I want a surveillance quadcopter with a gimbal camera for our catalogue. The buyers are rescue teams, site-security firms and field labs. They watch ground by day, and by body heat at night. They carry the aircraft themselves and repair it with ordinary hand tools. Plan on 120 a year.

It should hover for 36 minutes on about 270 W and weigh less than 3 kg ready to fly. Full thrust should be at least twice its weight, so that it copes with gusts. Open and ready to fly, it has to go level through a 900 mm doorway. For transport it packs down by hand, with no loose pieces, into a case that is 650 mm square and 200 mm deep inside. The camera must look 110 degrees to either side, straight down and 30 degrees up, and keep its picture level when the aircraft banks 30 degrees. On the ground the camera stays at least 60 mm clear in every attitude. A landing on one side first, at about twice the weight, mustn't break anything. People will fly it in light rain and in air of up to 45 °C.

Crews change the battery by hand without opening the body. Our chargers are made for 21.6 V lithium packs and have a 5.5 x 2.1 mm DC plug. The aircraft also has to take our four antennas, two for video and two for control, which screw onto SMA sockets with a 1/4-36 thread.

# The design

**Loads worked out from the brief**

- Each arm carries 19 N up at its rotor, the design figure for full thrust.
- One skid takes 49 N up, about twice the weight.
- The design mass is 2.35 kg. A rough sum of the pieces gives nearer 2.65 kg, so I use that for thrust and balance.

**Fitting the doorway and the case**

1. *Rotors.* Large discs save hover power, but the doorway limits them. Four 380 mm (15 inch) propellers on a 410 mm square leave 30 mm between discs and span 410 + 380 = 790 mm. With 17 inch propellers and the same gap the span is 894 mm, only 3 mm a side in the doorway.

2. *What folds.* Body and arms measure 464 mm across the motor pads, so the arms stay fixed and need no joints. Set square in the case, open blades don't fit: even turned to the diagonals they span about 680 mm. Laid askew the aircraft would fit, but only with each propeller held at its own angle. Each blade therefore pivots 11 mm from its rotor axis and folds inward. The aircraft stands 258 mm high, too much for the case, so the legs fold 70° outward. Packed, with the blades turned inward, it stays within about 560 x 560 x 177 mm.

**Energy and balance**

3. *Battery.* Twelve 21700 cells, six in series and two in parallel, give 21.6 V x 9 Ah = 194 Wh. Six cells hold 97 Wh, at most 22 minutes at 270 W. Eighteen would add 6 x 69 = 414 g and pass 3 kg.

4. *Places.* A pack inside the body would mean opening it for each change. It hangs under the belly instead and slides out at the tail. The camera hangs under the nose, ahead of the pack. With 1.01 kg at 34 mm behind the centre and 0.24 kg at 100 mm ahead, the centre of mass lies (34.3 - 24) / 2.65 = 4 mm behind the rotors' centre.

**Arms that don't droop**

5. *Spar in a formed skin.* A polycarbonate arm alone, even as a perfect 18 x 17.5 mm tube with a 1.4 mm wall, would bend about 3 mm over 168 mm under 19 N. A 12 x 12 x 1 mm carbon tube inside it has I = (12⁴ - 10⁴) / 12 = 895 mm⁴. At 120 GPa it bends 0.3 mm, with 19 x 168 x 6 / 895 = 21 MPa at its root. Printed frames hold the roots, and aluminium gussets above and below carry the bending across to the neighbouring arm.

**Rotors**

6. *Drive.* The motor is a direct-drive outrunner of 380 rpm/V. At 16 A it gives 0.025 x 16 = 0.40 N m. Hover needs an estimated 0.15 N m against 0.2 N m rated. Thrust rises with torque, so full thrust is about 0.40 / 0.15 = 2.7 times the weight, or 17 N a rotor, which the 19 N load covers. Lift passes from the shaft's clip through the lower bearing to a shoulder in the motor base.

7. *Blades.* They are glass-filled nylon. Each turns on a steel bush under a cap plate, and a light spring washer holds it where it is set.

**A camera that clears its own yoke**

8. *Gimbal.* The head holds a daylight and a thermal camera. Three hollow direct-drive motors turn yaw, roll and pitch, with the leads inside the shafts. The head's corners sweep 29.2 mm about the crossing of the axes, and the yaw hub starts at 30.5 mm. Each motor is rated 0.02 N m, enough to hold 0.2 kg at 10 mm off its axis. Four rubber balls isolate the unit, and a pin through each catches it if the rubber tears.

**Legs that fold and still take a hard landing**

9. *Latch.* The skid stands 93 mm outboard of the leg's pivot, so 49 N makes 4.6 N m. A 5 mm spring plunger 15 mm from the pivot carries 305 N, or 16 MPa in shear. The 16 x 14 mm carbon leg tube sees about 22 MPa where it enters the knuckle. Foam on the skids gives 3 mm before the hard tee meets the ground.

**Battery, weather and leads**

10. *Battery hold.* Two hoops and a rail guide the box. A rib stops it going in upside down, and a sprung catch and a captive thumb screw hold it.

11. *Openings.* The air slots are in the belly and face down. A blower there cools the radio. The hatch squeezes its sponge gasket from 2 to 1.35 mm.

12. *Leads.* Motor leads run inside the spars. The gimbal's four leads leave the belly through a grommet with a slack loop. Main current runs from an XT90 in the tail to the power board and the speed controller below it.

**How the pieces are made at 120 a year**

- Skins: 1.6 mm polycarbonate, vacuum-formed over raised tools and painted. This asks for 3° of draft and gives exact inner faces for bonding. The hatch is milled.
- Hard points, frames, seam strips, skid tees, hoops and rail: printed ASA. Battery box, lid and cell holders: printed flame-retardant ABS.
- Doubler, gussets, nut plates, propeller caps and damper plates: laser-cut 5052 aluminium, all flat.
- Motor bases and bells: turned and milled 6061. Motor shafts: hardened and ground 420 stainless steel.
- Leg brackets, knuckles and gimbal parts: machined 6061, anodised except for the idler seat, with threads masked.
- Blades: injection-moulded, since 960 a year justify tools for two hands. Foam sleeves: moulded, 480 a year.
- Payload plate: phenolic laminate, routed. Cell links: laser-cut copper.
- Crush sleeves, blade bushes and leg pins: turned. Hatch gasket and head seal: laser-cut. Power, flight and gimbal boards: our own, on FR4.
- Bought: carbon tubes, stators and magnet rings, 684 bearings, gimbal motors, camera cores, cells, speed controller, radio, satellite receiver, plungers, connectors and screws.

**Assembly**

1. Bond doubler, centre frame, hard points and spar sets into the lower skin, and lay a draw cord in each spar.
2. Bond on the upper skin with its hatch frame, then fill the seam and paint.
3. Fit the antenna sockets through the hatch. Build the motors, draw their leads through the spars, and screw them down from below.
4. Fit the blower, battery socket with its power stack, radio and other boards through the hatch.
5. Bolt on the legs with the skids parallel.
6. Hang the payload plate with the upper damper plate. Build and wire the gimbal on the bench, button it on by its balls and pin them.
7. Hang the hoops and rail, slide in the battery, and screw on the antennas.
8. Test without blades, close the hatch, and fit and balance the propellers.

For service, six screws free the hatch, two a propeller and four a motor. The gimbal unplugs under the hatch.

**Check against the brief**

- 36 minutes at 270 W: missed on estimate. The pack can supply 270 W for that time from 83 % of its charge, but a lift estimate puts hover at 361 W, which gives about 27 minutes from the same share of charge. A more efficient propeller and motor must bring hover down to 270 W, a quarter less, and prove it on a thrust stand; if none does, will the buyer take 27 minutes?
- Under 3 kg: met on estimate, 2.35 to 2.65 kg; to be weighed.
- Thrust twice the weight: about 2.7 by calculation with the present propeller and motor; to be worked out again for the new ones, and tested.
- 900 mm doorway: met, 790 mm.
- Case: met, within about 560 x 560 x 177 mm with the camera level, or 185 mm high with it at its worst attitude, and with no loose pieces.
- Watch by day and by body heat: met, with a daylight and a thermal camera; how far they see is to be tested.
- Camera angles: met, 125° to either side, 120° down, 80° up and 45° of roll. To the side and about 30° down, a skid stands in the picture. That stays open: does the buyer need a clear view there? If so, the skids must end further back.
- Camera clearance: met, 81 mm level and about 73 mm at the worst attitude.
- Landing on one side: to be tested. Tube and latch are lightly stressed, but the printed tee needs a drop test.
- Light rain: to be tested. The motors are open, with varnished windings.
- 45 °C: missed until the power board has a new shunt. At a sustained 65 A the present one may get too hot; hover draws about a quarter of that current. The shunt must get a lower resistance, worked out for the new motors' full current, sustained in the shell's air, which gets hotter than the 45 °C outside, though it then reads small currents less finely. Nor is it shown yet that the cells in their closed box, the speed controller and the sealed camera head stay cool enough; their temperatures must be worked out before release.
- Battery change by hand: met. Unplug, undo the thumb screw, press the catch and slide.
- Charger and antennas: met, with a 5.5 x 2.1 mm socket, six cells in series and four SMA sockets.
- Repair with hand tools: partly met. Propellers, motors, legs, gimbal and boards come off, but the arms are bonded into the shell. From the release on we stock the bonded shell as a spare, with draw cords in its spars and a satellite receiver glued in, so that a crew can move the screwed-on pieces across; a broken arm then costs a whole shell. We have yet to ask the buyer about that cost; if it is too high, the arms must be made to unscrew.
- 120 a year: the processes are chosen for it.

Two weak spots remain. The body's twisting mode, estimated at 75 Hz, lies above hover at 63 Hz but within the climb range, so the first airframe needs a tap test. Unless that puts the mode above the speed at full thrust, with the present rotors about 63 x √2.7 = 104 Hz, the shell between the spar frames, and if need be the spars, must be stiffened until it lies there. The gimbal's leads pass bare anodised holes, which can chafe them; each hole must get a plastic liner, not yet in the model.

The model below has neither the better propeller and motor nor the new shunt yet. Next come:

1. Propeller and motor. The release and the blades' moulds wait for them.
2. The shunt, once the new motor's full current is known: calculated and then run hot. The release waits for it.
3. The temperatures of the cells, speed controller and camera head, and the liners for the gimbal's leads. The release waits for these too.

design.py (build123d, millimetres) builds the pieces and their assembly, and ends with product, the parts list, where each made piece names the folder of its shop programs. Its other words: bodies: what moves as one, the first standing still; joins: how the copies of a body hold; joints: a tree, each at 0 in the pose drawn; after: joints that move first; holds_by: the pair that keeps a setting, or hand, or load; lifted: off the floor for this move; stops: copies that meet at the end of a range; cables: drawn only; order: each copy with the way it comes from, and how far; show: about six seconds of the product at work; limbs: a latch, tab or flap that bends as part of its piece; yearly: how many are made in a year; spec: the ratings, loads, sizes and flows of such a product; drives: what moves each axis; tools: tool points with their payload; balances: it walks, flies, swims or balances. Part 1 of 3:

FILE: design.py
"""Surveillance quadcopter: a white X shell, four outrunners with folding blades, two folding T-legs and a three-axis camera gimbal. The nose points to -y."""

import functools
import math

from build123d import *


ROTOR_AT = 205
SEAM_Z = 216
BELLY_Z, UNDER_Z, ARM_TOP, PAD_TOP, ROOF_Z = 180, 207, 224.5, 227, 239
HALF_LENGTH, FLANK = 111, 53  # the tail mirrors the nose
ARM_ANGLE, PAD_R = 35, 27
NECK_AT, NECK_W, ROOT_AT, ROOT_W = 40, 18, 185, 22  # along the arm from its rotor
NOSE_BLEND, ARM_BLEND = 30, 40
ROOF = [(35, ROOF_Z, 18), (60, ARM_TOP, 22), (164, ARM_TOP, 100), (183, PAD_TOP, 40)]  # corners of the front view: x, z, radius
BELLY = [(44, BELLY_Z, 10), (52.5, UNDER_Z, 22)]
EDGE_R = {1: 4, -1: 5.5}  # upper and lower skin
PAD_BEVEL, PAD_SLOPE, PAD_FADE, PAD_BLEND = 7, 30, 18, 4  # under each pad: width, angle, the angle at which it fades toward the neck, and its outer blend
DRAFT, SKIN_SHEET, THINNING = 3, 1.6, 0.12  # drawn over raised tools, so that the inner faces are the exact ones; the seats outside are skimmed
WALL, BOND = SKIN_SHEET * (1 - THINNING), 0.19  # BOND: the glue line
DRAINS, DRAIN_D = [(x, -95) for x in (-33, 33)], 4
GROMMET_HOLE, GROMMET_BORE, LEAD_AT = 7.5, 5.5, 58
HARNESS, HARNESS_HOLE, HARNESS_BORE = (-10, -18), 11, 4  # the gimbal's plugs pass the hole, and a slit grommet shuts it
TAIL_Z, TAIL_SCREW_X, TAIL_SLOT, TAIL_SLOT_R, TAIL_SLOT_OUT = 194, 16, (27, 11.6), 10, 5  # the battery socket's slot is sawn from outside
BLOWER_Y, BLOWER_W, BLOWER_H, BLOWER_PITCH, OUTLET_Y = 7, 30, 10, 24, 64
AIR_SLOT, AIR_PITCH = (16, 3.2), 5  # air comes in under the blower and leaves under the speed controller, downward, where no rain falls
AIR_SLOTS = [(0, y + (k - (count - 1) / 2) * AIR_PITCH) for y, count in ((BLOWER_Y, 4), (OUTLET_Y, 6)) for k in range(count)]
BLOWER_SCREWS = [(side * BLOWER_PITCH / 2, BLOWER_Y + side * BLOWER_PITCH / 2) for side in (-1, 1)]
AERIAL_Y, AERIAL_Z, SMA_HOLE, SMA_D = 47, 207.5, 6.5, 6.35  # SMA bulkhead, 1/4-36
M2_CLEAR, M25_CLEAR, M3_CLEAR = 2.2, 2.9, 3.4
SHEET, DAMPER_T, GUSSET_T, LAMINATE, LEAD_IN = 1.52, 1.9, 0.91, 2, 0.3

# ---- Inside the shell
HATCH_W, HATCH_L, HATCH_R, HATCH_RIM, HATCH_T, HATCH_EDGE, HATCH_FRAME_T = 46, 164, 8, 9, 3, 1.5, 2.4
HATCH_SCREWS = [(x, y) for x in (-28, 28) for y in (-72, 0, 72)]
GASKET_T, GASKET_W, GASKET_SET, GASKET_GROOVE = 2, 2.3, 1.35, (-0.9, 2.5)  # the groove's sides, outward from the opening
BUTTON_Y, BUTTON_HOLE, LAMP_Y, LAMP_HOLE = 60, 7.1, 42, 5.1
CORE_LENGTH, CORE_WALL, CORE_PLAY, CORE_LAP, CORE_BEVEL, CORE_BOSS, CORE_SLIT = 28, 0.9, 0.4, 4, 5.8, 8.2, 4
SPAR, SPAR_BORE, SPAR_SEAT, SPAR_TIP, SPAR_TO = 12, 10, 12.3, 13, 208  # along the arm: past its rotor, and back from it
SPAR_SLOT, SPAR_SLOT_AT = (14, 5), LEAD_AT + 3  # the motor's lead drops into the spar under its grommet
STRIP_FROM, STRIP_TO, STRIP_H, STRIP_PLAY = 38, 166, 7, 0.35
SPAR_FRAME_H, SOCKET_W, SOCKET_FROM, SPAR_FRAME_IN, SPAR_FRAME_END = 14.2, 15.9, 168, (46, 102), 62
GUSSET_FROM, GUSSET_EDGE = 186, 88
SLEEVE_D, SLEEVE_BORE, SLEEVE_HOLE = 5, 3.2, 5.3
DOUBLER_W, DOUBLER_L, CLINCH_HOLE, POST_H = 65, 204, 4.2, 6
DOUBLER_Z = BELLY_Z + WALL + BOND
FRAME_L, FRAME_IN, DECK_Z, DECK_T, FRAME_LAP, NUT_EDGE = 38, 39.5, 217, 3.5, 5, 4.8
STACK = 30.5  # the usual square of M3 holes in flight boards
STACK_HOLES = [(x * STACK / 2, y * STACK / 2) for x in (-1, 1) for y in (-1, 1)]
POWER_Y, RADIO_Y, RECEIVER_Y, BOARD_T, BOARD_HOLE, BOARD_R = 54, -55, -94, 1.6, 3.2, 2
POWER_BOARD, FLIGHT_BOARD, GIMBAL_BOARD = (44, 56), (44, 56), (44, 52)
POWER_WIRES, WIRE_HOLE = (7, 23, -21), 3  # x of the heavy wires, y of the pack's and y of the motors'
FLIGHT_SOCKETS, SOCKET_H = [(-7, 23.5), (7, 23.5), (-7, -23.5), (7, -23.5), (17.5, 2)], 3.6  # JST GH
POWER_SOCKETS = [(-18.3, -4.8), (18.3, 6.9), (18.3, -4.6), (-18.3, 6)]  # flight board, radio, gimbal, blower
GIMBAL_SOCKETS = [(18.3, 0), (-18.3, 5.5), (-18.3, -4.5)]  # power, flight board, radio
AXIS_SOCKETS = [(x, 22.3) for x in (15.6, 5.4, -4.8, -15.4)]  # yaw, roll, pitch and head, JST SH
STANDOFF_H, BOBBIN_H, INSERT_L = 18, 8, 4
LOW_DECK = DOUBLER_Z + POST_H
HIGH_DECK = LOW_DECK + BOARD_T + STANDOFF_H

# ---- Rotor motor, z from the pad
MOTOR_PCD = 25  # four M3, the usual base of a 40 mm outrunner
MOTOR_HOLES = [(MOTOR_PCD / 2 * math.cos(a), MOTOR_PCD / 2 * math.sin(a)) for a in map(math.radians, (45, 135, 225, 315))]
FOOT_T, LOBE_W, FOOT_D, CLIP_SLOT = 4.5, 7, 19, 7.5
STEP_D, TUBE_D, TUBE_TOP, SPACER_BORE = 16, 12.95, 15, 8
BEARING_BORE, BEARING_D, BEARING_W, BEARING_SEAT = 4, 9, 4, 8.99  # 684, pressed into an N7 seat
BEARINGS_Z = (2, TUBE_TOP - BEARING_W)
SHIM_T = 0.2  # chosen to take up the shaft's end float
CLIP_Z = BEARINGS_Z[0] - SHIM_T
STATOR_D, STATOR_BORE, STATOR_Z, STATOR_H, SLOTS, POLES = 39.8, 13, 8, 6, 18, 24
BELL_D, RING_BORE, RING_Z, RING_TOP = 45, 42.8, 7.5, 17
BELL_UNDER, BELL_RIM, SEAT_Z, SEAT_D, BELL_BOSS = 15.5, 18.2, 20.5, 33, 5.5
WINDOW_IN, WINDOW_OUT, SPOKE_WIDE, SPOKE_THIN, WINDOW_R = 6.5, 18.5, 12, 4, 1.7
SHAFT_FOOT, SHAFT_TOP, SHAFT_PRESS = 0.3, 26.5, 4.03
CLIP_GROOVE, CLIP_T, GROOVE_W = 3.2, 0.6, 0.65  # DIN 6799

# ---- Propeller, 15 x 5 inch. Blades are paired by their moments, and each rotor is balanced to 1 g mm with epoxy in the bell's windows
BLADE_PIVOT, BUSH_D, BUSH_BORE, BLADE_BORE, ROOT_T, ROOT_R, WAVE_D, WAVE_T, WAVE_SET = 11, 6, 3.1, 6.2, 4, 7.5, 11, 0.5, 0.15
CAP_L, CAP_W = 33, 11
# Blade stations: radius, leading edge, trailing edge, height of the leading edge, pitch angle, edge thickness, hump
BLADE_ROOT = [(23, ROOT_R, -ROOT_R, 0, 0, ROOT_T, 0), (27, 7, -12.5, 1.6, 9, 2.6, 1.2), (32, 6.5, -19, 2.8, 15, 1, 2.6)]
BLADE_SPAN = [BLADE_ROOT[-1], (57, 7, -20.5, 3.6, 16, 0.9, 2.3), (82, 8, -19, 3.8, 13, 0.8, 2), (107, 8.3, -16.5, 3.9, 10.5, 0.8, 1.6),
              (132, 8, -14, 4, 8.5, 0.8, 1.3), (157, 7.3, -11.3, 4.1, 7.3, 0.8, 1), (182, 6.3, -8.5, 4.2, 6.3, 0.8, 0.7)]
BLADE_TIP = [BLADE_SPAN[-1], (185.5, 6, -8.2, 4.6, 5, 0.9, 0.7), (188, 3.6, -8.2, 6, 2, 1.4, 0.7), (190, -4, -8.5, 8.6, 0, 1.5, 0.2)]
BLADE_FOLD = (-74, 118)
# Rotors: side in x, side in y, hand (1 turns counter-clockwise from above), heading of the blades
ROTORS = [(-1, -1, 1, -44), (1, -1, -1, 227), (1, 1, 1, -52), (-1, 1, -1, 223)]

# ---- Legs
SKID_X, SPLAY, PIVOT_Z, LEG_FOLD = 150, 26, 201, 70
LEG_STOPS = (-1, LEG_FOLD + 1)  # past the two latched places, so that the pin always drops in
FOAM_D, FOAM_BORE, FOAM_RIBS, RIB_L, RIB_DEPTH = 19, 9.7, 6, 14, 1.6
SKID_Z = FOAM_D / 2
LEG_L = (PIVOT_Z - SKID_Z) / math.cos(math.radians(SPLAY))
PIVOT_X = SKID_X - LEG_L * math.sin(math.radians(SPLAY))
LEG_D, LEG_BORE, SKID_D, SKID_BORE, SKID_L = 16, 14, 10, 8, 244
BRACKET_L, BRACKET_LOW, BRACKET_TOP, STOP_GAP = 37, 187.5, 212, 1.2  # the stop face lies inboard of the pivot
BRACKET_FACE = PIVOT_X - STOP_GAP
BRACKET_SCREWS = [(y, z) for z in (208, 191.5) for y in (-14.5, 14.5)]
CHEEK_R, CHEEK_T, TONGUE_R, TONGUE_W, TONGUE_T, TONGUE_PLAY, EYE_R, EYE_WINDOW, PIN_ROOM = 21, 6, 20.3, 17, 8, 0.05, 4, 13, 7.4
CHEEK_OUT = TONGUE_T / 2 + TONGUE_PLAY + CHEEK_T
PIVOT_D, PIVOT_PLAY, PIVOT_HEAD, PIVOT_HEAD_T = 4, 0.04, 6, 1.5
LATCH_R, LATCH_PIN, LATCH_HOLE, LATCH_THREAD, LATCH_PITCH, LATCH_LIFT = 15, 4.97, 5, 8, 1, 5  # index plunger, M8 x 1
SOCKET_D, SOCKET_TOP, SOCKET_FLOOR, SOCKET_END, SOCKET_BORE = 19, 21.5, 23.5, 39.5, 16.1
TEE_D, TEE_L, TEE_NECK, TEE_COLLAR, TEE_TOP, TEE_BAND, TEE_FLOOR = 15, 40, 19.6, 21.5, 25, 7.5, 6.5
TEE_BORE, TEE_WEB, TEE_SLIT, TEE_LUGS, TEE_SCREW_Y, NUT_TRAP, NUT_TRAP_DEPTH = 16.2, 10, 1.2, 7, -12, 5.8, 1.5
TEE_RISE, TEE_SOLE = 1.1, 6.3  # the barrel stands high on the skid, so that the foam gives 3 mm before the tee meets the ground
END_CAP_D, END_CAP_WALL = 12.4, 2

# ---- Gimbal mount
GIMBAL_Y, PITCH_Z = -100, 103  # the gimbal has 5 mm to sway before the battery
STANDOFFS = [(x, y) for x in (-28, 28) for y in (-85, -57)]
PAYLOAD_W, PAYLOAD_FRONT, PAYLOAD_BACK, PAYLOAD_SLOT_Y = 76, -121, -51, 32
PAYLOAD_Z = BELLY_Z - STANDOFF_H - LAMINATE
BALLS, BALL_HOLE, BALL_D, BALL_GAP, BALL_LIP, DAMPER_LOBE = [(x, y) for x in (-18.5, 18.5) for y in (-15, 15)], 6, 11, 6.5, 8.5, 6
DAMPER_SCREWS = [(side * x, y) for x, y in ((10, -18), (15.2, 4)) for side in (-1, 1)]
BALL_END, DROP_PIN_D, DROP_PIN_HEAD, DROP_PIN_T, DROP_PIN_SLACK = 1.8, 2.5, 7.5, 1.2, 1.5  # a pin through each ball holds the gimbal if the rubber tears
UPPER_DAMPER_Z = PAYLOAD_Z - DAMPER_T
LOWER_DAMPER_Z = UPPER_DAMPER_Z - BALL_GAP - DAMPER_T

# ---- Gimbal: three equal hollow-shaft motors, and three equal arms that hold two of them and the idler
GM_D, GM_BASE_D, GM_L, GM_PLATE, GM_BORE, GM_SCREW_R = 22, 22.5, 9, 2.5, 3.5, 7
GM_SCREWS, PILOT = [(0, -GM_SCREW_R), (0, GM_SCREW_R)], 0.1
CAN_D, CAN_H, CAN_FLOOR, CAN_BORE = 26.6, 9.5, 2, GM_BASE_D + PILOT
YAW_ROTOR_Z = LOWER_DAMPER_Z - CAN_FLOOR - GM_L
HUB_D, HUB_PILOT, SWING = 23.8, 1.1, 30.5  # SWING: room round the crossing of the axes, where the head's corners sweep 29.2
CUP_D, CUP_DEPTH, CUP_FLOOR, COVER_T, TAIL_W, BAR_T = 24.6, 4, 2, 2, 14, 5.5
TAIL_AT = SWING + BAR_T / 2
TAIL_END, TAIL_KEY, KEY_PLAY = SWING + BAR_T + 1.5, 1, 0.05  # a groove across the tail seats on the bar or beam and squares the arm
TAIL_SCREWS = [(TAIL_AT, -4), (TAIL_AT, 4)]
WAY_W, WAY_DEPTH, BAR_WAY_DEPTH, ARM_WAY_DEPTH, WAY_HOLE, ARM_HOLE, AXIS_LEAD = 4, 4, 3.5, 1.5, 6, 6.5, 1.2  # cable ways for three leads abreast
WAY_HOLE_AT, WAY_HOLE_R = TAIL_AT - 1, 1.6
HEAD_W, HEAD_H, HEAD_R, HEAD_FRONT, HEAD_BACK, HEAD_EDGE = 37, 44, 10.5, -18, 12, 3
HEAD_PILOT, HEAD_ROOM, HEAD_SLOT, HEAD_ROOM_R, HEAD_FLOOR = 1.5, (29, 27), (19, 41.4), 3.3, -14
PITCH_ROTOR_X = HEAD_W / 2 - HEAD_PILOT
YOKE_X = PITCH_ROTOR_X + GM_L - CUP_DEPTH
ROLL_ROTOR_Y = SWING + BAR_T - 1
ROLL_ARM_Y = ROLL_ROTOR_Y + GM_L - CUP_DEPTH
HEAD_SCREWS = [(x, z) for x in (-12.8, 12.8) for z in (-16.8, 16.8)]
BACK_T, BACK_EDGE, BACK_SKIN, BACK_GRIP, SEAL_T, SEAL_SET = 6, 5, 1.3, 2.4, 0.5, 0.4
VIDEO_SCREWS, VIDEO_T, CORE_SCREW_X = [(-11.8, -8), (11.8, 8)], 1.2, 5.5
CHIP, CHIP_T, HEAT_PAD_T, HEAT_PAD_SET, BRIDGE_W = 11, 1.4, 1, 0.8, 12  # the video chip presses a pad on a bridge in the head's back
BEZEL_W, BEZEL_H, BEZEL_R, BEZEL_RIM, BEZEL_T, BEZEL_LIP, BEZEL_EDGE = 31, 37, 8, 3.2, 2, 0.9, 0.7
LIP_DEPTH, MOUTH_DEPTH, RECESS_DEPTH, LENS_Z, LENS_BOSS, LENS_MOUTH = 1.1, 1.6, 2.5, 9, 17, 13
DAY_WINDOW, HEAT_WINDOW, WINDOW_T, WINDOW_LEDGE, WINDOW_SEAT = 11, 7.5, 1, 0.75, -15.3
M2_HEAD_ROOM, M2_SINK, M2_DRILL, M2_RUN_OUT = 4.2, 4.5, 1.6, 0.7
TAIL_TAP, HEAD_TAP, VIDEO_TAP = 6, 6, 4.4  # depths of the M2 threads

# ---- Battery: twelve 21700 cells, 6S2P, lying across the box
BOX_W, BOX_H, BOX_R, BOX_WALL, BOX_Z, BOX_FRONT, BOX_BEVEL, BOX_CHIN = 76, 47, 5, 1.3, 145, -46.5, 9, 4
BOX_L, LID_T, LID_LIP, BOX_PLAY = 160.6, 3.6, 4, 0.3
RIB_X, RIB_W, RIB_H = -12, 3, 2.5  # a rib on the box keeps it from going in upside down
EAR_W, VENT_AT, VENT_HOLE, JACK_AT, JACK_HOLE, PROTECTION_X = 24, (-24, 10), 6.2, (-24, -10), 8.2, 8  # on the lid
CELL_D, CELL_L, CELL_BAY, CELL_PITCH, HOLDER_WALL, HOLDER_T, HOLDER_X = 21.5, 70.2, 21.9, 22.8, 0.9, 15, 21
LINK_T, LINK_W, LINK_TAB, PAPER_T, PAPER_W, TAP_HOLE, TAP_NOTCH = 0.3, 13, 17, 0.3, 37, 3, (10, 5)
CELL_RISE = CELL_PITCH * math.sin(math.radians(60))
# The six pairs run forward along the lower row and back along the upper one: both poles lie at the lid, and the pack's magnetic field cancels
CELLS = [((k - 2.75 + row / 2) * CELL_PITCH, (row - 0.5) * CELL_RISE) for row in (0, 1) for k in sorted(range(6), reverse=not row)]
PACK_Y = BOX_FRONT + BOX_WALL + 0.1 + HOLDER_WALL + CELL_BAY / 2 - min(CELLS)[0]
BOX_BACK = BOX_FRONT + BOX_L
HOOP_T, HOOP_L, HOOPS_Y, HOOP_SCREW_X, HOOP_GRIP, THUMB_Z, THUMB_L = 2.5, 16, (-37, 90.5), 26, 6.5, 174, 35
RAIL_W, RAIL_T, CATCH_T, CATCH_ROOT, CATCH_H, CATCH_RAMP = 12, 4, 2.6, 87, 2.3, 12  # the catch bends 0.9 % and goes down under 8 N
PLUG_W, PLUG_H, PLUG_POLE, PLUG_DEPTH, POWER_LEAD = 22, 11, 5.5, 13, 4.4  # XT90 and 12 AWG
SHROUD_L, SHROUD_OUT, SHROUD_FLANGE, CUP_L, PLUG_L = 23, 10.5, (39, 14, 4), 7, 16


def polar(r, angle):
    return Vector(r * math.cos(math.radians(angle)), r * math.sin(math.radians(angle)))


def turned(*outline):
    """The half section of a round piece: (radius, z) corners."""
    with BuildSketch(Plane.XZ) as half:
        Polygon(*outline, align=None)
    return half.sketch


def between(d, z0, z1, mode=Mode.ADD):
    """A cylinder along z, in the part that is being built."""
    with Locations((0, 0, (z0 + z1) / 2)):
        Cylinder(d / 2, abs(z1 - z0), mode=mode)


def seat(d, depth):
    """A round seat with a lead-in, down from the current places."""
    Hole(d / 2, depth)
    Cone(d / 2, d / 2 + LEAD_IN, LEAD_IN, align=(Align.CENTER, Align.CENTER, Align.MAX), mode=Mode.SUBTRACT)


def tapped_m2(depth):
    """A blind M2 hole down from the current places, with the tap drill's run-out."""
    Hole(1, depth)
    Hole(M2_DRILL / 2, depth + M2_RUN_OUT)


# ======== Shell

def pad_corners(half_neck):
    """Where the arm's two sides leave the pad's circle, in the arm's frame."""
    spread = math.degrees(math.atan2(half_neck, NECK_AT) + math.acos(PAD_R / math.hypot(NECK_AT, half_neck)))
    return polar(PAD_R, 180 - spread), polar(PAD_R, 180 + spread)


def plan_outline():
    hub = Vector(ROTOR_AT, ROTOR_AT)
    on_arm = lambda x, y: hub + Vector(x, y).rotate(Axis.Z, ARM_ANGLE)
    neck, root = ([on_arm(-at, side * w / 2) for side in (1, -1)] for at, w in ((NECK_AT, NECK_W), (ROOT_AT, ROOT_W)))
    pad = [on_arm(p.X, p.Y) for p in pad_corners(NECK_W / 2)]
    nose = neck[0] + (root[0] - neck[0]) * ((HALF_LENGTH - neck[0].Y) / (root[0].Y - neck[0].Y))
    flank = neck[1] + (root[1] - neck[1]) * ((FLANK - neck[1].X) / (root[1].X - neck[1].X))
    with BuildSketch() as plan:
        with BuildLine():
            FilletPolyline((0, HALF_LENGTH), nose, neck[0], pad[0], radius=[NOSE_BLEND, ARM_BLEND])
            ThreePointArc(pad[0], on_arm(PAD_R, 0), pad[1])
            FilletPolyline(pad[1], neck[1], flank, (FLANK, 0), radius=ARM_BLEND)
            Polyline((FLANK, 0), (0, 0), (0, HALF_LENGTH))
        make_face()
        mirror(about=Plane.YZ)
        mirror(about=Plane.XZ)
    return plan.sketch


def front_outline(side, inset):
    rows = ROOF if side > 0 else BELLY
    half = [(x, z - SEAM_Z) for x, z, _ in rows]
    radii, far, level = [r for *_, r in rows], ROTOR_AT + 2 * PAD_R, half[-1][1]
    with BuildSketch(Plane.XZ) as front:
        with BuildLine():
            FilletPolyline((-far, level), *[(-x, z) for x, z in half[::-1]], *half, (far, level), radius=radii[::-1] + radii)
            Polyline((far, level), (far, -side * 20), (-far, -side * 20), (-far, level))
        make_face()
        if inset:
            offset(amount=-inset)
    return front.sketch


def pad_bevel(inset):
    """What the bevel takes from under a pad, in the arm's frame: round the pad, and straight on until it has faded."""
    edge, rise = PAD_R - inset, math.tan(math.radians(PAD_SLOPE))
    knee = UNDER_Z - SEAM_Z + (PAD_BEVEL - inset) * rise + inset / math.cos(math.radians(PAD_SLOPE))
    foot = (edge - PAD_BEVEL - 1, knee - (PAD_BEVEL + 1) * rise)
    with BuildSketch() as profile:
        with BuildLine():
            FilletPolyline(foot, (edge, knee), (edge, 0), radius=PAD_BLEND - inset)
            Polyline((edge, 0), (PAD_R + 2, 0), (PAD_R + 2, foot[1]), foot)
        make_face()
    ends = [Plane.XZ.rotated((0, 0, side * (90 + PAD_FADE))) for side in (-1, 1)]
    with BuildPart() as bevel:
        revolve(ends[0] * profile.sketch, Axis.Z, 2 * (90 + PAD_FADE))
        for end, side in zip(ends, (1, -1)):
            extrude(end * profile.sketch, amount=NECK_AT - 5, dir=end.z_dir * side)
    return bevel.part


@functools.cache
def hull(side, inset=0):
    """The solid above (1) or below (-1) the seam, about the seam's middle; with an inset, the room in it."""
    lean = side * math.sin(math.radians(DRAFT))
    with BuildPart() as body:
        with BuildSketch():
            add(plan_outline())
            if inset:
                offset(amount=-inset)
        extrude(amount=SEAM_Z - BELLY_Z + 5, dir=(0, 0, side))
        draft(body.faces().filter_by(lambda f: abs(f.normal_at().Z) < 0.01), Plane.XY, side * DRAFT)
        extrude(front_outline(side, inset), amount=ROTOR_AT + 2 * PAD_R, both=True, mode=Mode.INTERSECT)
        walls = body.faces().filter_by(lambda f: abs(f.normal_at().Z - lean) < 0.001)
        fillet([e for w in walls for e in w.edges() if min(abs(v.Z) for v in e.vertices()) > 0.001], EDGE_R[side] - inset)
        if side < 0:
            with Locations(*ARMS):
                add(pad_bevel(inset), mode=Mode.SUBTRACT)
    return body.part


def mid_section(side, inset=0):
    """The body's section between the arms, as a flat sketch with the seam at y = 0."""
    return Plane.XZ.to_local_coords(hull(side, inset).intersect(Face.make_rect(4 * FLANK, 4 * FLANK, Plane.XZ)).faces()[0])


def wall_at(half_width, z):
    """How far the drafted wall stands out at that height."""
    return half_width - abs(SEAM_Z - z) * math.tan(math.radians(DRAFT))


ARMS = [Pos(sx * ROTOR_AT, sy * ROTOR_AT) * Rot(0, 0, 90 * sy - sx * sy * (90 - ARM_ANGLE)) for sx, sy, *_ in ROTORS]
PAD_HOLES = [tuple((arm * Pos(*at)).position)[:2] for arm in ARMS for at in MOTOR_HOLES]
LEAD_HOLES = [tuple((arm * Pos(-LEAD_AT, 0)).position)[:2] for arm in ARMS]
HOOP_SCREWS = [(x, y) for y in HOOPS_Y for x in (-HOOP_SCREW_X, HOOP_SCREW_X)]
POSTS = [(x, y + at) for at in (POWER_Y, RADIO_Y) for x, y in STACK_HOLES]
# Places on the outside of the wall, with z pointing out of it
AERIALS = [Pos(sx * wall_at(FLANK, AERIAL_Z), sy * AERIAL_Y, AERIAL_Z) * Rot(0, 0, 90 - 90 * sx) * Rot(0, 90 + DRAFT, 0) for sy in (-1, 1) for sx in (-1, 1)]
TAIL = Pos(0, wall_at(HALF_LENGTH, TAIL_Z), TAIL_Z) * Rot(-90 - DRAFT, 0, 0)
TAIL_HOLES = [TAIL * Pos(x, 0) for x in (-TAIL_SCREW_X, TAIL_SCREW_X)]
SIDES = [Rot(0, 0, 0), Rot(0, 0, 180)]


def hatch_outline(rim):
    with BuildSketch() as outline:
        RectangleRounded(HATCH_W + 2 * rim, HATCH_L + 2 * rim, HATCH_R + rim)
    return outline.sketch


def make_upper_skin():
    with BuildPart() as skin:
        add(hull(1))
        add(hull(1, WALL), mode=Mode.SUBTRACT)
        with BuildSketch():
            add(hatch_outline(0))
            for places, d in ((HATCH_SCREWS, M25_CLEAR), (PAD_HOLES, SLEEVE_HOLE), (LEAD_HOLES, GROMMET_HOLE)):
                with Locations(*places):
                    Circle(d / 2)
        extrude(amount=ROOF_Z - SEAM_Z + 1, mode=Mode.SUBTRACT)
    return skin.part


def make_lower_skin():
    down = Pos(0, 0, -SEAM_Z)
    with BuildPart() as skin:
        add(hull(-1))
        add(hull(-1, WALL), mode=Mode.SUBTRACT)
        with BuildSketch():
            for places, d in ((PAD_HOLES, SLEEVE_HOLE), (STANDOFFS + HOOP_SCREWS, M3_CLEAR), (DRAINS, DRAIN_D), ([HARNESS], HARNESS_HOLE), (BLOWER_SCREWS, M25_CLEAR)):
                with Locations(*places):
                    Circle(d / 2)
            with Locations(*AIR_SLOTS):
                SlotOverall(*AIR_SLOT)
        extrude(amount=BELLY_Z - SEAM_Z - 1, mode=Mode.SUBTRACT)
        with BuildSketch(Plane.XY.offset(TAIL_Z - SEAM_Z)):
            with Locations((0, TAIL.position.Y + TAIL_SLOT_OUT)):
                SlotOverall(TAIL_SLOT[0], 2 * TAIL_SLOT_R)
        extrude(amount=TAIL_SLOT[1] / 2, both=True, mode=Mode.SUBTRACT)
        for places, d in ((AERIALS, SMA_HOLE), (TAIL_HOLES, M3_CLEAR)):
            with Locations(*[down * at for at in places]):
                Hole(d / 2, 2 * WALL)
        with Locations(*[down * side * Pos(FLANK, y, z) * Rot(0, 90, 0) for side in SIDES for y, z in BRACKET_SCREWS]):
            Hole(M3_CLEAR / 2, FLANK - FRAME_IN)
    return skin.part


def half_arm(at):
    """Half of the arm's width, so far from its rotor."""
    return (NECK_W + (ROOT_W - NECK_W) * (at - NECK_AT) / (ROOT_AT - NECK_AT)) / 2


def core_outline(inset):
    upper, lower = pad_corners(NECK_W / 2)
    with BuildSketch() as outline:
        with BuildLine():
            FilletPolyline((-ROOT_AT, ROOT_W / 2), (-NECK_AT, NECK_W / 2), upper, radius=ARM_BLEND)
            ThreePointArc(upper, (PAD_R, 0), lower)
            FilletPolyline(lower, (-NECK_AT, -NECK_W / 2), (-ROOT_AT, -ROOT_W / 2), radius=ARM_BLEND)
            Line((-ROOT_AT, -ROOT_W / 2), (-ROOT_AT, ROOT_W / 2))
        make_face()
        offset(amount=-inset, kind=Kind.INTERSECTION)
    return outline.sketch


def core_trough(wall):
    floor = UNDER_Z - SEAM_Z + WALL + BOND + wall
    with BuildPart() as trough:
        with BuildSketch(Plane.XY.offset(floor)):
            add(core_outline(WALL + CORE_PLAY + wall))
        extrude(amount=CORE_LAP - floor, dir=(0, 0, 1))
        chamfer(trough.edges().group_by(Axis.Z)[0], CORE_BEVEL - 0.55 * wall)
    return trough.part


def make_arm_core():
    """The motor's hard point: a cup that laps the seam round the pad, and a channel for the spar between the four sleeves."""
    floor, top = UNDER_Z - SEAM_Z + WALL + BOND, PAD_TOP - SEAM_Z - WALL - BOND
    with BuildPart() as core:
        add(core_trough(0))
        add(core_trough(CORE_WALL), mode=Mode.SUBTRACT)
        split(bisect_by=Plane.YZ.offset(-CORE_LENGTH), keep=Keep.TOP)
        with BuildSketch(Plane.XY.offset(floor)):
            with Locations(*MOTOR_HOLES):
                Circle(CORE_BOSS / 2)
            with Locations((1, 0)):
                Rectangle(2 * SPAR_TIP + 2, SOCKET_W)
        extrude(amount=top - floor)
        with BuildSketch(Plane.XY.offset(-SPAR_SEAT / 2)):
            Rectangle(2 * SPAR_TIP + SPAR_SEAT - SPAR, SPAR_SEAT)
            with GridLocations(MOTOR_PCD / math.sqrt(2), 1, 2, 1):  # the glue joins sleeves and spar here
                Rectangle(CORE_SLIT, MOTOR_PCD / math.sqrt(2))
        extrude(amount=2 * SPAR, mode=Mode.SUBTRACT)
        with Locations(*MOTOR_HOLES):
            Hole(SLEEVE_HOLE / 2)
    return core.part


def make_seam_strip():
    """A wedge on the spar's flank that backs the seam along the arm."""
    with BuildPart() as strip:
        with BuildSketch(Plane.XZ):
            Polygon((-STRIP_TO, 0), (-STRIP_FROM, 0), *[(-at, half_arm(at) - WALL - STRIP_PLAY - SPAR / 2) for at in (STRIP_FROM, STRIP_TO)], align=None)
        extrude(amount=STRIP_H / 2, both=True)
    return strip.part


def make_spar_frame():
    """Laps the seam round the nose or the tail, and takes the roots of two spars."""
    rear_arms, inner_x, inner_y = ARMS[2:], *SPAR_FRAME_IN
    with BuildPart() as room:
        add([hull(side, WALL + BOND) for side in (1, -1)])
    with BuildPart() as frame:
        with BuildSketch():
            with Locations((0, SPAR_FRAME_END)):
                Rectangle(2 * FLANK, HALF_LENGTH, align=(Align.CENTER, Align.MIN))
            with Locations(*[arm * Pos(-SOCKET_FROM, 0) for arm in rear_arms]):
                Rectangle(SPAR_TO - SOCKET_FROM, SOCKET_W, align=(Align.MAX, Align.CENTER))
            with BuildSketch(mode=Mode.SUBTRACT):
                Rectangle(2 * inner_x, 2 * inner_y)
                with Locations(*[arm * Pos(-SPAR_TO, 0) for arm in rear_arms]):
                    Rectangle(2 * ROOT_W, 2 * ROOT_W, align=(Align.MIN, Align.CENTER), mode=Mode.SUBTRACT)
        extrude(amount=SPAR_FRAME_H / 2, both=True)
        add(room.part, mode=Mode.INTERSECT)
        with Locations(*[arm * Pos(-SPAR_TO, 0) for arm in rear_arms]):
            Box(2 * (SPAR_TO - SOCKET_FROM) + 1, SPAR_SEAT, SPAR_SEAT, mode=Mode.SUBTRACT)
    return frame.part


def make_spar_gusset():
    """One over and one under a spar frame carry the bending of an arm across to its neighbour."""
    corner = lambda at, side: tuple((ARMS[2] * Pos(-at, side * SOCKET_W / 2)).position)[:2]
    inner = corner(SPAR_TO, -1)
    half = [corner(GUSSET_FROM, 1), corner(GUSSET_FROM, -1), inner, (inner[0] - (GUSSET_EDGE - inner[1]) * math.tan(math.radians(ARM_ANGLE)), GUSSET_EDGE)]
    with BuildPart() as gusset:
        with BuildSketch() as outline:
            Polygon(*[(-x, y) for x, y in half], *half[::-1], align=None)
            fillet(outline.vertices(), 2)
        extrude(amount=GUSSET_T)
    return gusset.part


def make_crush_sleeve():
    with BuildPart() as sleeve:
        between(SLEEVE_D, 0, PAD_TOP - UNDER_Z)
        chamfer(sleeve.edges().filter_by(GeomType.CIRCLE), 0.3)
        Hole(SLEEVE_BORE / 2)
    return sleeve.part


def make_belly_doubler():
    with BuildPart() as plate:
        with BuildSketch():
            RectangleRounded(DOUBLER_W, DOUBLER_L - 12, 6)
            RectangleRounded(DOUBLER_W - 30, DOUBLER_L, 4)
            with Locations(*DRAINS):
                Circle(DRAIN_D + 2, mode=Mode.SUBTRACT)
            with Locations(*STANDOFFS, *HOOP_SCREWS, *POSTS):
                Circle(CLINCH_HOLE / 2, mode=Mode.SUBTRACT)
            RectangleRounded(44, 52, 8, mode=Mode.SUBTRACT)
            with Locations((0, POWER_Y + 6), (0, RADIO_Y - 3)):
                SlotOverall(46, 18, rotation=90, mode=Mode.SUBTRACT)
        extrude(amount=SHEET)
    return plate.part


def make_nut_plate():
    """Lies inside the centre frame, so that a leg bracket's screws squeeze frame and skin."""
    (y, high), (_, low) = BRACKET_SCREWS[1:3]
    with BuildPart() as plate:
        with BuildSketch():
            with Locations((0, (high + low) / 2)):
                RectangleRounded(2 * (y + NUT_EDGE), high - low + 2 * NUT_EDGE, 3)
                RectangleRounded(2 * (y - NUT_EDGE - 1), high - low - 2, 3, mode=Mode.SUBTRACT)
            with Locations(*BRACKET_SCREWS):
                Circle(CLINCH_HOLE / 2, mode=Mode.SUBTRACT)
        extrude(amount=SHEET)
    return plate.part


def make_centre_frame():
    """Ties the two leg brackets together across the body and carries the flight board."""
    deck, lap = DECK_Z - SEAM_Z, offset(mid_section(1, WALL), -BOND / 2)  # the lap lies closer, to guide the upper skin
    with BuildPart() as frame:
        with BuildSketch(Plane.XZ):
            add(mid_section(1, WALL))
            add(mid_section(-1, WALL))
            offset(amount=-BOND)
            add(lap)
            with Locations((0, FRAME_LAP)):
                Rectangle(3 * FLANK, FLANK, align=(Align.CENTER, Align.MIN), mode=Mode.SUBTRACT)
            with Locations((0, deck)):
                Rectangle(2 * (FLANK - WALL - 2), FLANK, align=(Align.CENTER, Align.MIN), mode=Mode.SUBTRACT)
            with Locations((0, deck - DECK_T)):
                Rectangle(2 * FRAME_IN, FLANK, align=(Align.CENTER, Align.MAX), mode=Mode.SUBTRACT)
            with Locations((-STACK / 2, deck), (STACK / 2, deck)):
                Rectangle(8, INSERT_L + 2, align=(Align.CENTER, Align.MAX))
        extrude(amount=FRAME_L / 2, both=True)
        with Locations(*[(x, y, deck) for x, y in STACK_HOLES]):
            Hole(2, INSERT_L)
            Hole(M3_CLEAR / 2, 10)
        with Locations(*[Pos(0, y, z - SEAM_Z) * Rot(0, 90, 0) for y, z in BRACKET_SCREWS]):
            Hole(M3_CLEAR / 2)
    return frame.part


def make_hatch_frame():
    with BuildPart() as frame:  # bonded under the roof
        with BuildSketch():
            add(hatch_outline(HATCH_RIM - 2.5))
            add(hatch_outline(0), mode=Mode.SUBTRACT)
        extrude(amount=-HATCH_FRAME_T)
        with BuildSketch():
            with Locations(*HATCH_SCREWS):
                Circle(3.6)
        extrude(amount=-INSERT_L - 2)
        with Locations(*HATCH_SCREWS):  # blind, since they lie outside the gasket
            Hole(1.75, INSERT_L + 1)
    return frame.part


def hatch_ring(inner, outer):
    with BuildSketch() as ring:
        add(hatch_outline(outer))
        add(hatch_outline(inner), mode=Mode.SUBTRACT)
    return ring.sketch


def make_hatch_gasket():
    with BuildPart() as gasket:  # closed-cell sponge, squeezed by a third when the hatch seats on the roof
        extrude(hatch_ring(0, GASKET_W), amount=GASKET_T)
    return gasket.part


HATCH_FITTINGS = [(BUTTON_Y, BUTTON_HOLE), (LAMP_Y, LAMP_HOLE)]


def make_hatch():
    with BuildPart() as hatch:
        extrude(hatch_outline(HATCH_RIM), amount=HATCH_T)
        chamfer(hatch.edges().group_by(Axis.Z)[-1], HATCH_EDGE)
        extrude(hatch_ring(*GASKET_GROOVE), amount=GASKET_SET, mode=Mode.SUBTRACT)
        with Locations(*HATCH_SCREWS):
            Hole(M25_CLEAR / 2)
        for y, d in HATCH_FITTINGS:
            with Locations((0, y)):
                Hole(d / 2)
    return hatch.part


def bare_board(size, thickness, holes, d, ways=(), way_d=None):
    with BuildPart() as board:
        with BuildSketch():
            RectangleRounded(*size, BOARD_R)
            with Locations(*holes):
                Circle(d / 2, mode=Mode.SUBTRACT)
            for at in ways:
                with Locations(at):
                    Circle(way_d / 2, mode=Mode.SUBTRACT)
        extrude(amount=thickness)
    return board.part


def make_power_board():
    x, *rows = POWER_WIRES
    return bare_board(POWER_BOARD, BOARD_T, STACK_HOLES, BOARD_HOLE, [(side * x, y) for side in (-1, 1) for y in rows], WIRE_HOLE)


def make_flight_board():
    return bare_board(FLIGHT_BOARD, BOARD_T, STACK_HOLES, BOARD_HOLE)


def make_gimbal_board():
    return bare_board(GIMBAL_BOARD, BOARD_T, STACK_HOLES, BOARD_HOLE)


# ======== Rotor motor and propeller

def foot_outline():
    with BuildSketch() as foot:
        Circle(FOOT_D / 2)
        for angle in (45, 135):
            SlotCenterToCenter(MOTOR_PCD, LOBE_W, rotation=angle)
        fillet(foot.vertices().filter_by(lambda v: abs(math.hypot(v.X, v.Y) - FOOT_D / 2) < 0.01 and abs(v.Y) > 1), 2.5)
    return foot.sketch


def make_motor_base():
    with BuildPart() as base:
        extrude(foot_outline(), amount=FOOT_T)
        between(STEP_D, FOOT_T, STATOR_Z)
        between(TUBE_D, STATOR_Z, TUBE_TOP)
        between(SPACER_BORE, 0, TUBE_TOP, Mode.SUBTRACT)
        between(BEARING_SEAT, 0, BEARINGS_Z[0] + BEARING_W, Mode.SUBTRACT)
        between(BEARING_SEAT, BEARINGS_Z[1], TUBE_TOP, Mode.SUBTRACT)
        chamfer(base.edges().group_by(Axis.Z)[-1], 0.3)
        chamfer(base.edges().group_by(Axis.Z)[0].sort_by(SortBy.LENGTH)[-1], 0.3)
        Box(2 * FOOT_D, CLIP_SLOT, 2 * (BEARINGS_Z[0] + 0.1), mode=Mode.SUBTRACT)  # the clip slides in here
        with Locations(*MOTOR_HOLES):
            Hole(1.5)
    return base.part


def make_stator():
    with BuildPart() as stator:
        with BuildSketch(Plane.XY.offset(STATOR_Z)):
            Circle(STATOR_D / 2)
            Circle(STATOR_D / 2 - 1, mode=Mode.SUBTRACT)
            with PolarLocations(STATOR_D / 2, SLOTS, 180 / SLOTS):
                Rectangle(4, 1.4, mode=Mode.SUBTRACT)
            with PolarLocations(14.5, SLOTS):
                Rectangle(10, 2)
            Circle(11)
            Circle(STATOR_BORE / 2, mode=Mode.SUBTRACT)
        extrude(amount=STATOR_H)
        with BuildSketch(*[Plane.YZ.rotated((0, 0, 360 * k / SLOTS)).offset(12.6) for k in range(SLOTS)]):
            with Locations((0, STATOR_Z + STATOR_H / 2 - 0.2)):
                RectangleRounded(4.2, STATOR_H + 2.4, 1.6)
        extrude(amount=6)
    return stator.part


def make_magnet_ring():
    with BuildPart() as ring:
        between(BELL_D, RING_Z, RING_TOP)
        chamfer(ring.edges().group_by(Axis.Z)[0], 0.4)
        Hole(RING_BORE / 2)
        with BuildSketch(Plane.XY.offset(STATOR_Z)):
            with PolarLocations(RING_BORE / 2 - 0.5, POLES):
                Rectangle(1.4, 4.2)
        extrude(amount=STATOR_H + 0.5)
    return ring.part


BELL_SPIGOT = RING_BORE - 0.05
BELL_UNDERSIDE = [(BELL_BOSS / 2, TUBE_TOP), (BELL_BOSS / 2, BELL_UNDER), (BELL_SPIGOT / 2 - 0.3, BELL_UNDER), (BELL_SPIGOT / 2, BELL_UNDER + 0.3),
                  (BELL_SPIGOT / 2, RING_TOP), (BELL_D / 2, RING_TOP)]
BELL_CROWN = [(SEAT_D / 2, SEAT_Z), (BELL_D / 2 - 0.8, BELL_RIM + 0.3), (BELL_D / 2, BELL_RIM - 0.5)]
BLADE_PIVOTS = [(-BLADE_PIVOT, 0), (BLADE_PIVOT, 0)]


def bell_windows():
    with BuildSketch() as windows:
        Circle(WINDOW_OUT)
        Circle(WINDOW_IN, mode=Mode.SUBTRACT)
        Rectangle(BELL_D, SPOKE_WIDE, mode=Mode.SUBTRACT)
        Rectangle(SPOKE_THIN, BELL_D, mode=Mode.SUBTRACT)
        offset(amount=-WINDOW_R)
        offset(amount=WINDOW_R)
    return windows.sketch


def make_bell():
    with BuildPart() as bell:
        revolve(turned((0, TUBE_TOP), *BELL_UNDERSIDE, *BELL_CROWN[::-1], (0, SEAT_Z)), Axis.Z)
        Hole(BEARING_BORE / 2)
        chamfer(bell.edges().group_by(Axis.Z)[-1].sort_by(SortBy.LENGTH)[0], 0.3)
        extrude(bell_windows(), amount=SEAT_Z, dir=(0, 0, 1), mode=Mode.SUBTRACT)
        with Locations(*BLADE_PIVOTS):
            Hole(1.5)
    return bell.part


def make_motor_shaft():
    with BuildPart() as shaft:
        between(BEARING_BORE, SHAFT_FOOT, BELL_UNDER)
        between(SHAFT_PRESS, BELL_UNDER, SHAFT_TOP)
        chamfer(shaft.edges().group_by(Axis.Z)[0] + shaft.edges().group_by(Axis.Z)[-1], 0.3)
        between(SHAFT_PRESS, CLIP_Z - GROOVE_W, CLIP_Z, Mode.SUBTRACT)
        between(CLIP_GROOVE, CLIP_Z - GROOVE_W, CLIP_Z)
    return shaft.part


def blade_edges(station):
    """The undersides of a station's leading and trailing edge, about the blade's pivot."""
    r, lead, trail, height, pitch, *_ = station
    return Vector(r - BLADE_PIVOT, lead, height), Vector(r - BLADE_PIVOT, trail, height - (lead - trail) * math.tan(math.radians(pitch)))


def aerofoil(station):
    """A flat-bottomed section, fullest at a third of its chord."""
    (lead, trail), (edge, hump) = blade_edges(station), station[-2:]
    back = [lead + (trail - lead) * at + Vector(0, 0, edge + hump * full) for at, full in ((0, 0), (0.1, 0.65), (0.32, 1), (0.66, 0.65), (1, 0))]
    return Face(Wire([Edge.make_line(trail, lead), Edge.make_line(lead, back[0]), Edge.make_spline(back, parameters=[0, 0.14, 0.35, 0.67, 1]), Edge.make_line(back[-1], trail)]))


@functools.cache
def make_ccw_blade():
    with BuildPart() as part:
        with BuildSketch():
            Circle(ROOT_R)
            Rectangle(BLADE_ROOT[0][0] - BLADE_PIVOT, 2 * ROOT_R, align=(Align.MIN, Align.CENTER))
            Circle(BLADE_BORE / 2, mode=Mode.SUBTRACT)
        extrude(amount=ROOT_T)
        for stations in (BLADE_ROOT, BLADE_SPAN, BLADE_TIP):
            loft([aerofoil(station) for station in stations])
    return part.part


def make_cw_blade():
    with BuildPart() as part:
        add(make_ccw_blade())
        mirror(about=Plane.XZ, mode=Mode.REPLACE)
    return part.part


def make_blade_bush():
    with BuildPart() as bush:
        between(BUSH_D, 0, ROOT_T + WAVE_T)
        chamfer(bush.edges().filter_by(GeomType.CIRCLE), 0.2)
        Hole(BUSH_BORE / 2)
    return bush.part


def make_propeller_cap():
    with BuildPart() as cap:
        with BuildSketch():
            SlotOverall(CAP_L, CAP_W)
            Circle(BEARING_BORE / 2 + 0.15, mode=Mode.SUBTRACT)
            with Locations(*BLADE_PIVOTS):
                Circle(BOARD_HOLE / 2, mode=Mode.SUBTRACT)
        extrude(amount=SHEET)
    return cap.part


# ======== Legs

LATCH_AT = (LATCH_R, 0)  # from the pivot: outward, up
LOCK_HOLES = [polar(LATCH_R, -SPLAY - fold) for fold in (0, LEG_FOLD)]  # in the knuckle: down, folded


def make_leg_bracket():
    """A clevis that lies on the flank; its origin is the leg's pivot."""
    low, top = BRACKET_LOW - PIVOT_Z, BRACKET_TOP - PIVOT_Z
    with BuildPart() as bracket:
        with BuildSketch(Plane.XZ):
            Circle(CHEEK_R)
            Rectangle(CHEEK_R, 3 * CHEEK_R, align=(Align.MAX, Align.CENTER))
            with Locations((0, (top + low) / 2)):
                Rectangle(3 * CHEEK_R, top - low, mode=Mode.INTERSECT)
            with Locations((0.03 - PIVOT_X, SEAM_Z - PIVOT_Z)):
                add(mid_section(-1), mode=Mode.SUBTRACT)
        extrude(amount=BRACKET_L / 2, both=True)
        with BuildSketch(Plane.YZ.offset(-STOP_GAP)):
            Rectangle(2 * BRACKET_L, BRACKET_L)
            with GridLocations(2 * CHEEK_OUT - CHEEK_T, 1, 2, 1):
                Rectangle(CHEEK_T, BRACKET_L, mode=Mode.SUBTRACT)
        extrude(amount=2 * CHEEK_R, mode=Mode.SUBTRACT)
        with BuildSketch(Plane.YZ):
            RectangleRounded(TONGUE_T + 2 * TONGUE_PLAY, EYE_WINDOW, 2.4)
        extrude(amount=-CHEEK_R, mode=Mode.SUBTRACT)
        with Locations(*[Pos(0, way * BRACKET_L / 2, 0) * Rot(-90 * way, 0, 0) for way in (-1, 1)]):
            Hole(PIN_ROOM / 2, BRACKET_L / 2 - CHEEK_OUT)
        with Locations(Plane.XZ):
            Hole(PIVOT_D / 2)
            with Locations(LATCH_AT):
                Hole(LATCH_THREAD / 2)
        with Locations(*[Pos(0, y, z - PIVOT_Z) * Rot(0, 90, 0) for y, z in BRACKET_SCREWS]):
            Hole(M3_CLEAR / 2)
    return bracket.part


def tongue_outline():
    """The heel meets the bracket when the leg is down, the toe when it is folded."""
    with BuildSketch() as tongue:
        Circle(TONGUE_R)
        Rectangle(TONGUE_W, SOCKET_TOP, align=(Align.CENTER, Align.MAX))
        split(bisect_by=Plane.YZ.offset(-TONGUE_W / 2), keep=Keep.TOP)
        for stop in LEG_STOPS:
            with Locations(Rot(0, 0, -SPLAY - stop) * Pos(-STOP_GAP, 0)):
                Rectangle(2 * TONGUE_R, 3 * TONGUE_R, align=(Align.MAX, Align.CENTER), mode=Mode.SUBTRACT)
        Circle(EYE_R)
        fillet(tongue.vertices().filter_by(lambda v: abs(math.hypot(v.X, v.Y) - EYE_R) < 0.01), 1.6)
    return tongue.sketch


def make_leg_knuckle():
    with BuildPart() as knuckle:
        between(SOCKET_D, -SOCKET_END, -SOCKET_TOP)
        between(SOCKET_BORE, -SOCKET_END, -SOCKET_FLOOR, Mode.SUBTRACT)
        chamfer(knuckle.edges().group_by(Axis.Z)[0], 0.5)
        with BuildSketch(Plane.XZ):
            add(tongue_outline())
            Circle(PIVOT_D / 2, mode=Mode.SUBTRACT)
            with Locations(*LOCK_HOLES):
                Circle(LATCH_HOLE / 2, mode=Mode.SUBTRACT)
        extrude(amount=TONGUE_T / 2, both=True)
    return knuckle.part


PIVOT_GRIP = 2 * CHEEK_OUT + 0.1
PIVOT_L = PIVOT_GRIP + GROOVE_W + 1.5


def make_leg_pin():
    with BuildPart() as pin:
        between(PIVOT_HEAD, 0, PIVOT_HEAD_T)
        between(PIVOT_D - PIVOT_PLAY, -PIVOT_L, 0)
        chamfer(pin.edges().group_by(Axis.Z)[0] + pin.edges().group_by(Axis.Z)[-1], 0.4)
        between(PIVOT_D, -PIVOT_GRIP - GROOVE_W, -PIVOT_GRIP, Mode.SUBTRACT)
        between(CLIP_GROOVE, -PIVOT_GRIP - GROOVE_W, -PIVOT_GRIP)
    return pin.part

TEE_SCREW_Z = TEE_TOP - TEE_BAND / 2


def make_skid_tee():
    with BuildPart() as tee:
        with BuildSketch(Plane.XZ):
            with Locations((0, TEE_RISE)):
                Circle(TEE_D / 2)
        extrude(amount=TEE_L / 2, both=True)
        split(bisect_by=Plane.XY.offset(-TEE_SOLE), keep=Keep.TOP)
        neck, collar, band = TEE_NECK / 2, TEE_COLLAR / 2, TEE_TOP - TEE_BAND
        revolve(turned((0, TEE_RISE - neck / 2), (neck / 2, TEE_RISE - neck / 2), (neck, TEE_RISE), (neck, band - 1.5), (collar, band), (collar, TEE_TOP - 0.6), (collar - 0.6, TEE_TOP), (0, TEE_TOP)), Axis.Z)
        with BuildSketch(Plane.YZ):
            Polygon((0, TEE_TOP), (TEE_SCREW_Y - 4.3, TEE_TOP), (TEE_SCREW_Y - 4.3, band), (-6, band - 10.3), (0, band - 10.3), align=None)
        extrude(amount=TEE_LUGS / 2 + NUT_TRAP_DEPTH, both=True)
        with BuildSketch(Plane.YZ):  # a web behind the neck bears a landing on the skid's tip
            Polygon((0, 0), (TEE_L / 2 - 1, 0), (TEE_L / 2 - 1, TEE_D / 2 + TEE_RISE + 1), (neck - 1, TEE_TOP - 1), (0, TEE_TOP - 1), align=None)
        extrude(amount=TEE_WEB / 2, both=True)
        with BuildSketch(Plane.YZ.offset(TEE_LUGS / 2), Plane.YZ.offset(-TEE_LUGS / 2 - TEE_COLLAR)):
            with Locations((TEE_SCREW_Y, TEE_SCREW_Z)):
                RegularPolygon(NUT_TRAP / 2, 6, major_radius=False)
        extrude(amount=TEE_COLLAR, mode=Mode.SUBTRACT)
        between(TEE_BORE, TEE_FLOOR, TEE_TOP, Mode.SUBTRACT)
        with Locations((0, 0, TEE_TOP)):
            Cone(TEE_BORE / 2, TEE_BORE / 2 + 1, 1, mode=Mode.SUBTRACT)
        with Locations((0, 0, TEE_FLOOR + 2)):
            Box(TEE_SLIT, TEE_COLLAR, TEE_TOP, align=(Align.CENTER, Align.MAX, Align.MIN), mode=Mode.SUBTRACT)
        with Locations(Plane.XZ):
            Hole(SKID_D / 2 + 0.15)
        with Locations(Pos(0, TEE_SCREW_Y, TEE_SCREW_Z) * Rot(0, 90, 0)):
            Hole(M3_CLEAR / 2)
    return tee.part


FOAM_L = FOAM_RIBS * RIB_L
FOAM_FROM = TEE_L / 2 + 0.5
END_CAP_L = SKID_L / 2 + END_CAP_WALL - FOAM_FROM - FOAM_L


def make_foam_sleeve():
    low, high, bore = FOAM_D / 2 - RIB_DEPTH, FOAM_D / 2, FOAM_BORE / 2
    with BuildPart() as sleeve:
        with BuildSketch(Plane.XZ):
            with BuildLine():
                for z in range(0, FOAM_L, RIB_L):
                    FilletPolyline((low, z), (high, z + 2), (high, z + RIB_L - 2), (low, z + RIB_L), radius=3)
                Polyline((low, FOAM_L), (bore, FOAM_L), (bore, 0), (low, 0))
            make_face()
        revolve(axis=Axis.Z)
    return sleeve.part


# ======== Gimbal

def make_payload_plate():
    with BuildPart() as plate:
        with BuildSketch():
            with Locations((0, (PAYLOAD_FRONT + PAYLOAD_BACK) / 2 - GIMBAL_Y)):
                RectangleRounded(PAYLOAD_W, PAYLOAD_BACK - PAYLOAD_FRONT, 9)
            RectangleRounded(22, 26, 4, mode=Mode.SUBTRACT)
            with Locations((0, PAYLOAD_SLOT_Y)):
                SlotOverall(36, 11, mode=Mode.SUBTRACT)
            for places, d in ((BALLS, BALL_LIP + 0.5), (DAMPER_SCREWS, M2_CLEAR), ([(x, y - GIMBAL_Y) for x, y in STANDOFFS], M3_CLEAR)):
                with Locations(*places):
                    Circle(d / 2, mode=Mode.SUBTRACT)
        extrude(amount=LAMINATE)
    return plate.part


def damper_outline():
    x, y = BALLS[-1]
    with BuildSketch() as plate:
        Rectangle(2 * x, 2 * (y + DAMPER_LOBE))
        with Locations(*BALLS):
            Circle(DAMPER_LOBE)
        fillet(plate.vertices().filter_by(lambda v: abs(v.Y) < y - 1), 4)
        with Locations(*BALLS):
            Circle(BALL_HOLE / 2, mode=Mode.SUBTRACT)
    return plate.sketch


def make_upper_damper_plate():
    with BuildPart() as plate:
        with BuildSketch():
            add(damper_outline())
            RectangleRounded(24, 28, 4, mode=Mode.SUBTRACT)
            with Locations(*DAMPER_SCREWS):
                Circle(M2_CLEAR / 2, mode=Mode.SUBTRACT)
        extrude(amount=DAMPER_T)
    return plate.part


def make_lower_damper_plate():
    with BuildPart() as plate:
        with BuildSketch():
            add(damper_outline())
            Circle(ARM_HOLE / 2, mode=Mode.SUBTRACT)
            with Locations(*GM_SCREWS):
                Circle(M2_CLEAR / 2, mode=Mode.SUBTRACT)
        extrude(amount=DAMPER_T)
    return plate.part


def make_yaw_can():
    with BuildPart() as can:
        between(CAN_D, -CAN_H, 0)
        between(CAN_BORE, -CAN_H, -CAN_FLOOR, Mode.SUBTRACT)
        chamfer(can.edges().group_by(Axis.Z)[0], 0.4)
        Hole(ARM_HOLE / 2)
        with Locations(*GM_SCREWS):
            Hole(M2_CLEAR / 2)
    return can.part


HUB_H = YAW_ROTOR_Z + HUB_PILOT - PITCH_Z - SWING
BEAM_L, BAR_END = ROLL_ARM_Y + TAIL_KEY, YOKE_X + TAIL_KEY
YAW_SCREWS = [(y, x) for x, y in GM_SCREWS]


def make_yaw_arm():
    """The hub under the yaw motor, and its beam to the roll arm; z = 0 is the underside."""
    with BuildPart() as arm:
        with BuildSketch() as plan:
            Circle(HUB_D / 2)
            Rectangle(TAIL_W, BEAM_L, align=(Align.CENTER, Align.MIN))
            fillet(plan.vertices().filter_by(lambda v: 0 < v.Y < HUB_D / 2 and abs(v.X) < TAIL_W), 4)
        extrude(amount=BAR_T)
        chamfer(arm.edges().group_by(Axis.Z)[0].filter_by(lambda e: e.center().Y < BEAM_L - 1), 1)
        between(HUB_D, BAR_T, HUB_H)
        with Locations((0, 0, HUB_H)):
            seat(GM_D + PILOT, HUB_PILOT)
        Hole(ARM_HOLE / 2)
        with Locations(*[Pos(x, y) * Rot(180, 0, 0) for x, y in YAW_SCREWS]):
            CounterBoreHole(M2_CLEAR / 2, M2_HEAD_ROOM / 2, HUB_H - HUB_PILOT - GM_PLATE)
        Box(WAY_W, BEAM_L, WAY_DEPTH, align=(Align.CENTER, Align.MIN, Align.MIN), mode=Mode.SUBTRACT)
        with Locations(*[Pos(x, BEAM_L, at - SWING) * Rot(-90, 0, 0) for at, x in TAIL_SCREWS]):
            tapped_m2(TAIL_TAP)
    return arm.part


def gimbal_arm_outline():
    with BuildSketch() as outline:
        Circle(CUP_D / 2)
        Rectangle(TAIL_END, TAIL_W, align=(Align.MIN, Align.CENTER))
        fillet(outline.vertices().filter_by(lambda v: 0 < v.X < CUP_D / 2 - 0.5), 8)
        fillet(outline.vertices().group_by(Axis.X)[-1], 3)
    return outline.sketch


ARM_T = CUP_DEPTH + CUP_FLOOR


def make_gimbal_arm():
    with BuildPart() as arm:
        extrude(gimbal_arm_outline(), amount=ARM_T)
        with Locations(Rot(180, 0, 0)):
            seat(GM_BASE_D + PILOT, CUP_DEPTH)
        with BuildSketch(Plane.XZ):
            side = (BAR_T + KEY_PLAY) / 2
            flank = [(side + LEAD_IN, 0), (side, LEAD_IN), (side, TAIL_KEY)]
            Polygon(*[(TAIL_AT + x, z) for x, z in flank], *[(TAIL_AT - x, z) for x, z in flank[::-1]], align=None)
        extrude(amount=TAIL_W, both=True, mode=Mode.SUBTRACT)
        Hole(ARM_HOLE / 2)
        with Locations(*GM_SCREWS, *TAIL_SCREWS):
            Hole(M2_CLEAR / 2)
        with BuildSketch():
            with Locations((WAY_HOLE_AT, 0)):
                RectangleRounded(WAY_HOLE, WAY_W, WAY_HOLE_R)
        extrude(amount=ARM_T, mode=Mode.SUBTRACT)
        with Locations((0, 0, ARM_T)):
            Box(WAY_HOLE_AT, WAY_W, ARM_WAY_DEPTH, align=(Align.MIN, Align.CENTER, Align.MAX), mode=Mode.SUBTRACT)
    return arm.part


def make_arm_cover():
    with BuildPart() as cover:
        extrude(gimbal_arm_outline(), amount=COVER_T)
        chamfer(cover.edges().group_by(Axis.Z)[-1], 0.6)
        with Locations(*[(x, y, COVER_T) for x, y in GM_SCREWS + TAIL_SCREWS]):
            CounterSinkHole(M2_CLEAR / 2, M2_SINK / 2, counter_sink_angle=90)
    return cover.part


BAR_PILOT = SWING + BAR_T - ROLL_ROTOR_Y


def make_yoke_bar():
    """On the roll motor, behind the head."""
    with BuildPart() as bar:
        with BuildSketch() as outline:
            Circle(CUP_D / 2)
            Rectangle(2 * BAR_END, TAIL_W)
            fillet(outline.vertices().filter_by(lambda v: abs(v.X) < CUP_D / 2), 4)
        extrude(amount=BAR_T)
        with Locations((0, 0, BAR_T)):
            seat(GM_D + PILOT, BAR_PILOT)
        Hole(ARM_HOLE / 2)
        with Locations(*[Pos(x, y) * Rot(180, 0, 0) for x, y in GM_SCREWS]):
            CounterBoreHole(M2_CLEAR / 2, M2_HEAD_ROOM / 2, BAR_T - BAR_PILOT - GM_PLATE)
        Box(BAR_END, WAY_W, BAR_WAY_DEPTH, align=(Align.MIN, Align.CENTER, Align.MIN), mode=Mode.SUBTRACT)
        with Locations(*[Pos(way * BAR_END, y, at - SWING) * Rot(0, 90 * way, 0) for way in (-1, 1) for at, y in TAIL_SCREWS]):
            tapped_m2(TAIL_TAP)
    return bar.part


AXLE_T, AXLE_SHOULDER = GM_L - CUP_DEPTH - 0.5, 5.4
AXLE_SEAT = GM_L - BEARING_W - 0.3  # the bearing floats on the axle, so that the yoke's width can't load it


def make_idler_axle():
    with BuildPart() as axle:
        between(GM_D, 0, AXLE_T)
        between(AXLE_SHOULDER, AXLE_T, AXLE_SEAT)
        between(BEARING_BORE, AXLE_SEAT, GM_L + 0.5)
        chamfer(axle.edges().group_by(Axis.Z)[0] + axle.edges().group_by(Axis.Z)[-1], 0.3)
        with Locations(*[(x, y, AXLE_T) for x, y in GM_SCREWS]):
            CounterBoreHole(M2_CLEAR / 2, M2_HEAD_ROOM / 2, AXLE_T - GM_PLATE)
    return axle.part


def make_idler_seat():
    with BuildPart() as seat:
        between(GM_BASE_D, 0, CUP_DEPTH)
        Hole(BEARING_SEAT / 2)
        chamfer(seat.edges().group_by(Axis.Z)[-1], 0.3)
        with Locations(*GM_SCREWS):
            Hole(1)
    return seat.part


def head_room():
    with BuildSketch() as room:
        RectangleRounded(*HEAD_ROOM, HEAD_ROOM_R)
        RectangleRounded(*HEAD_SLOT, HEAD_ROOM_R)
    return room.sketch
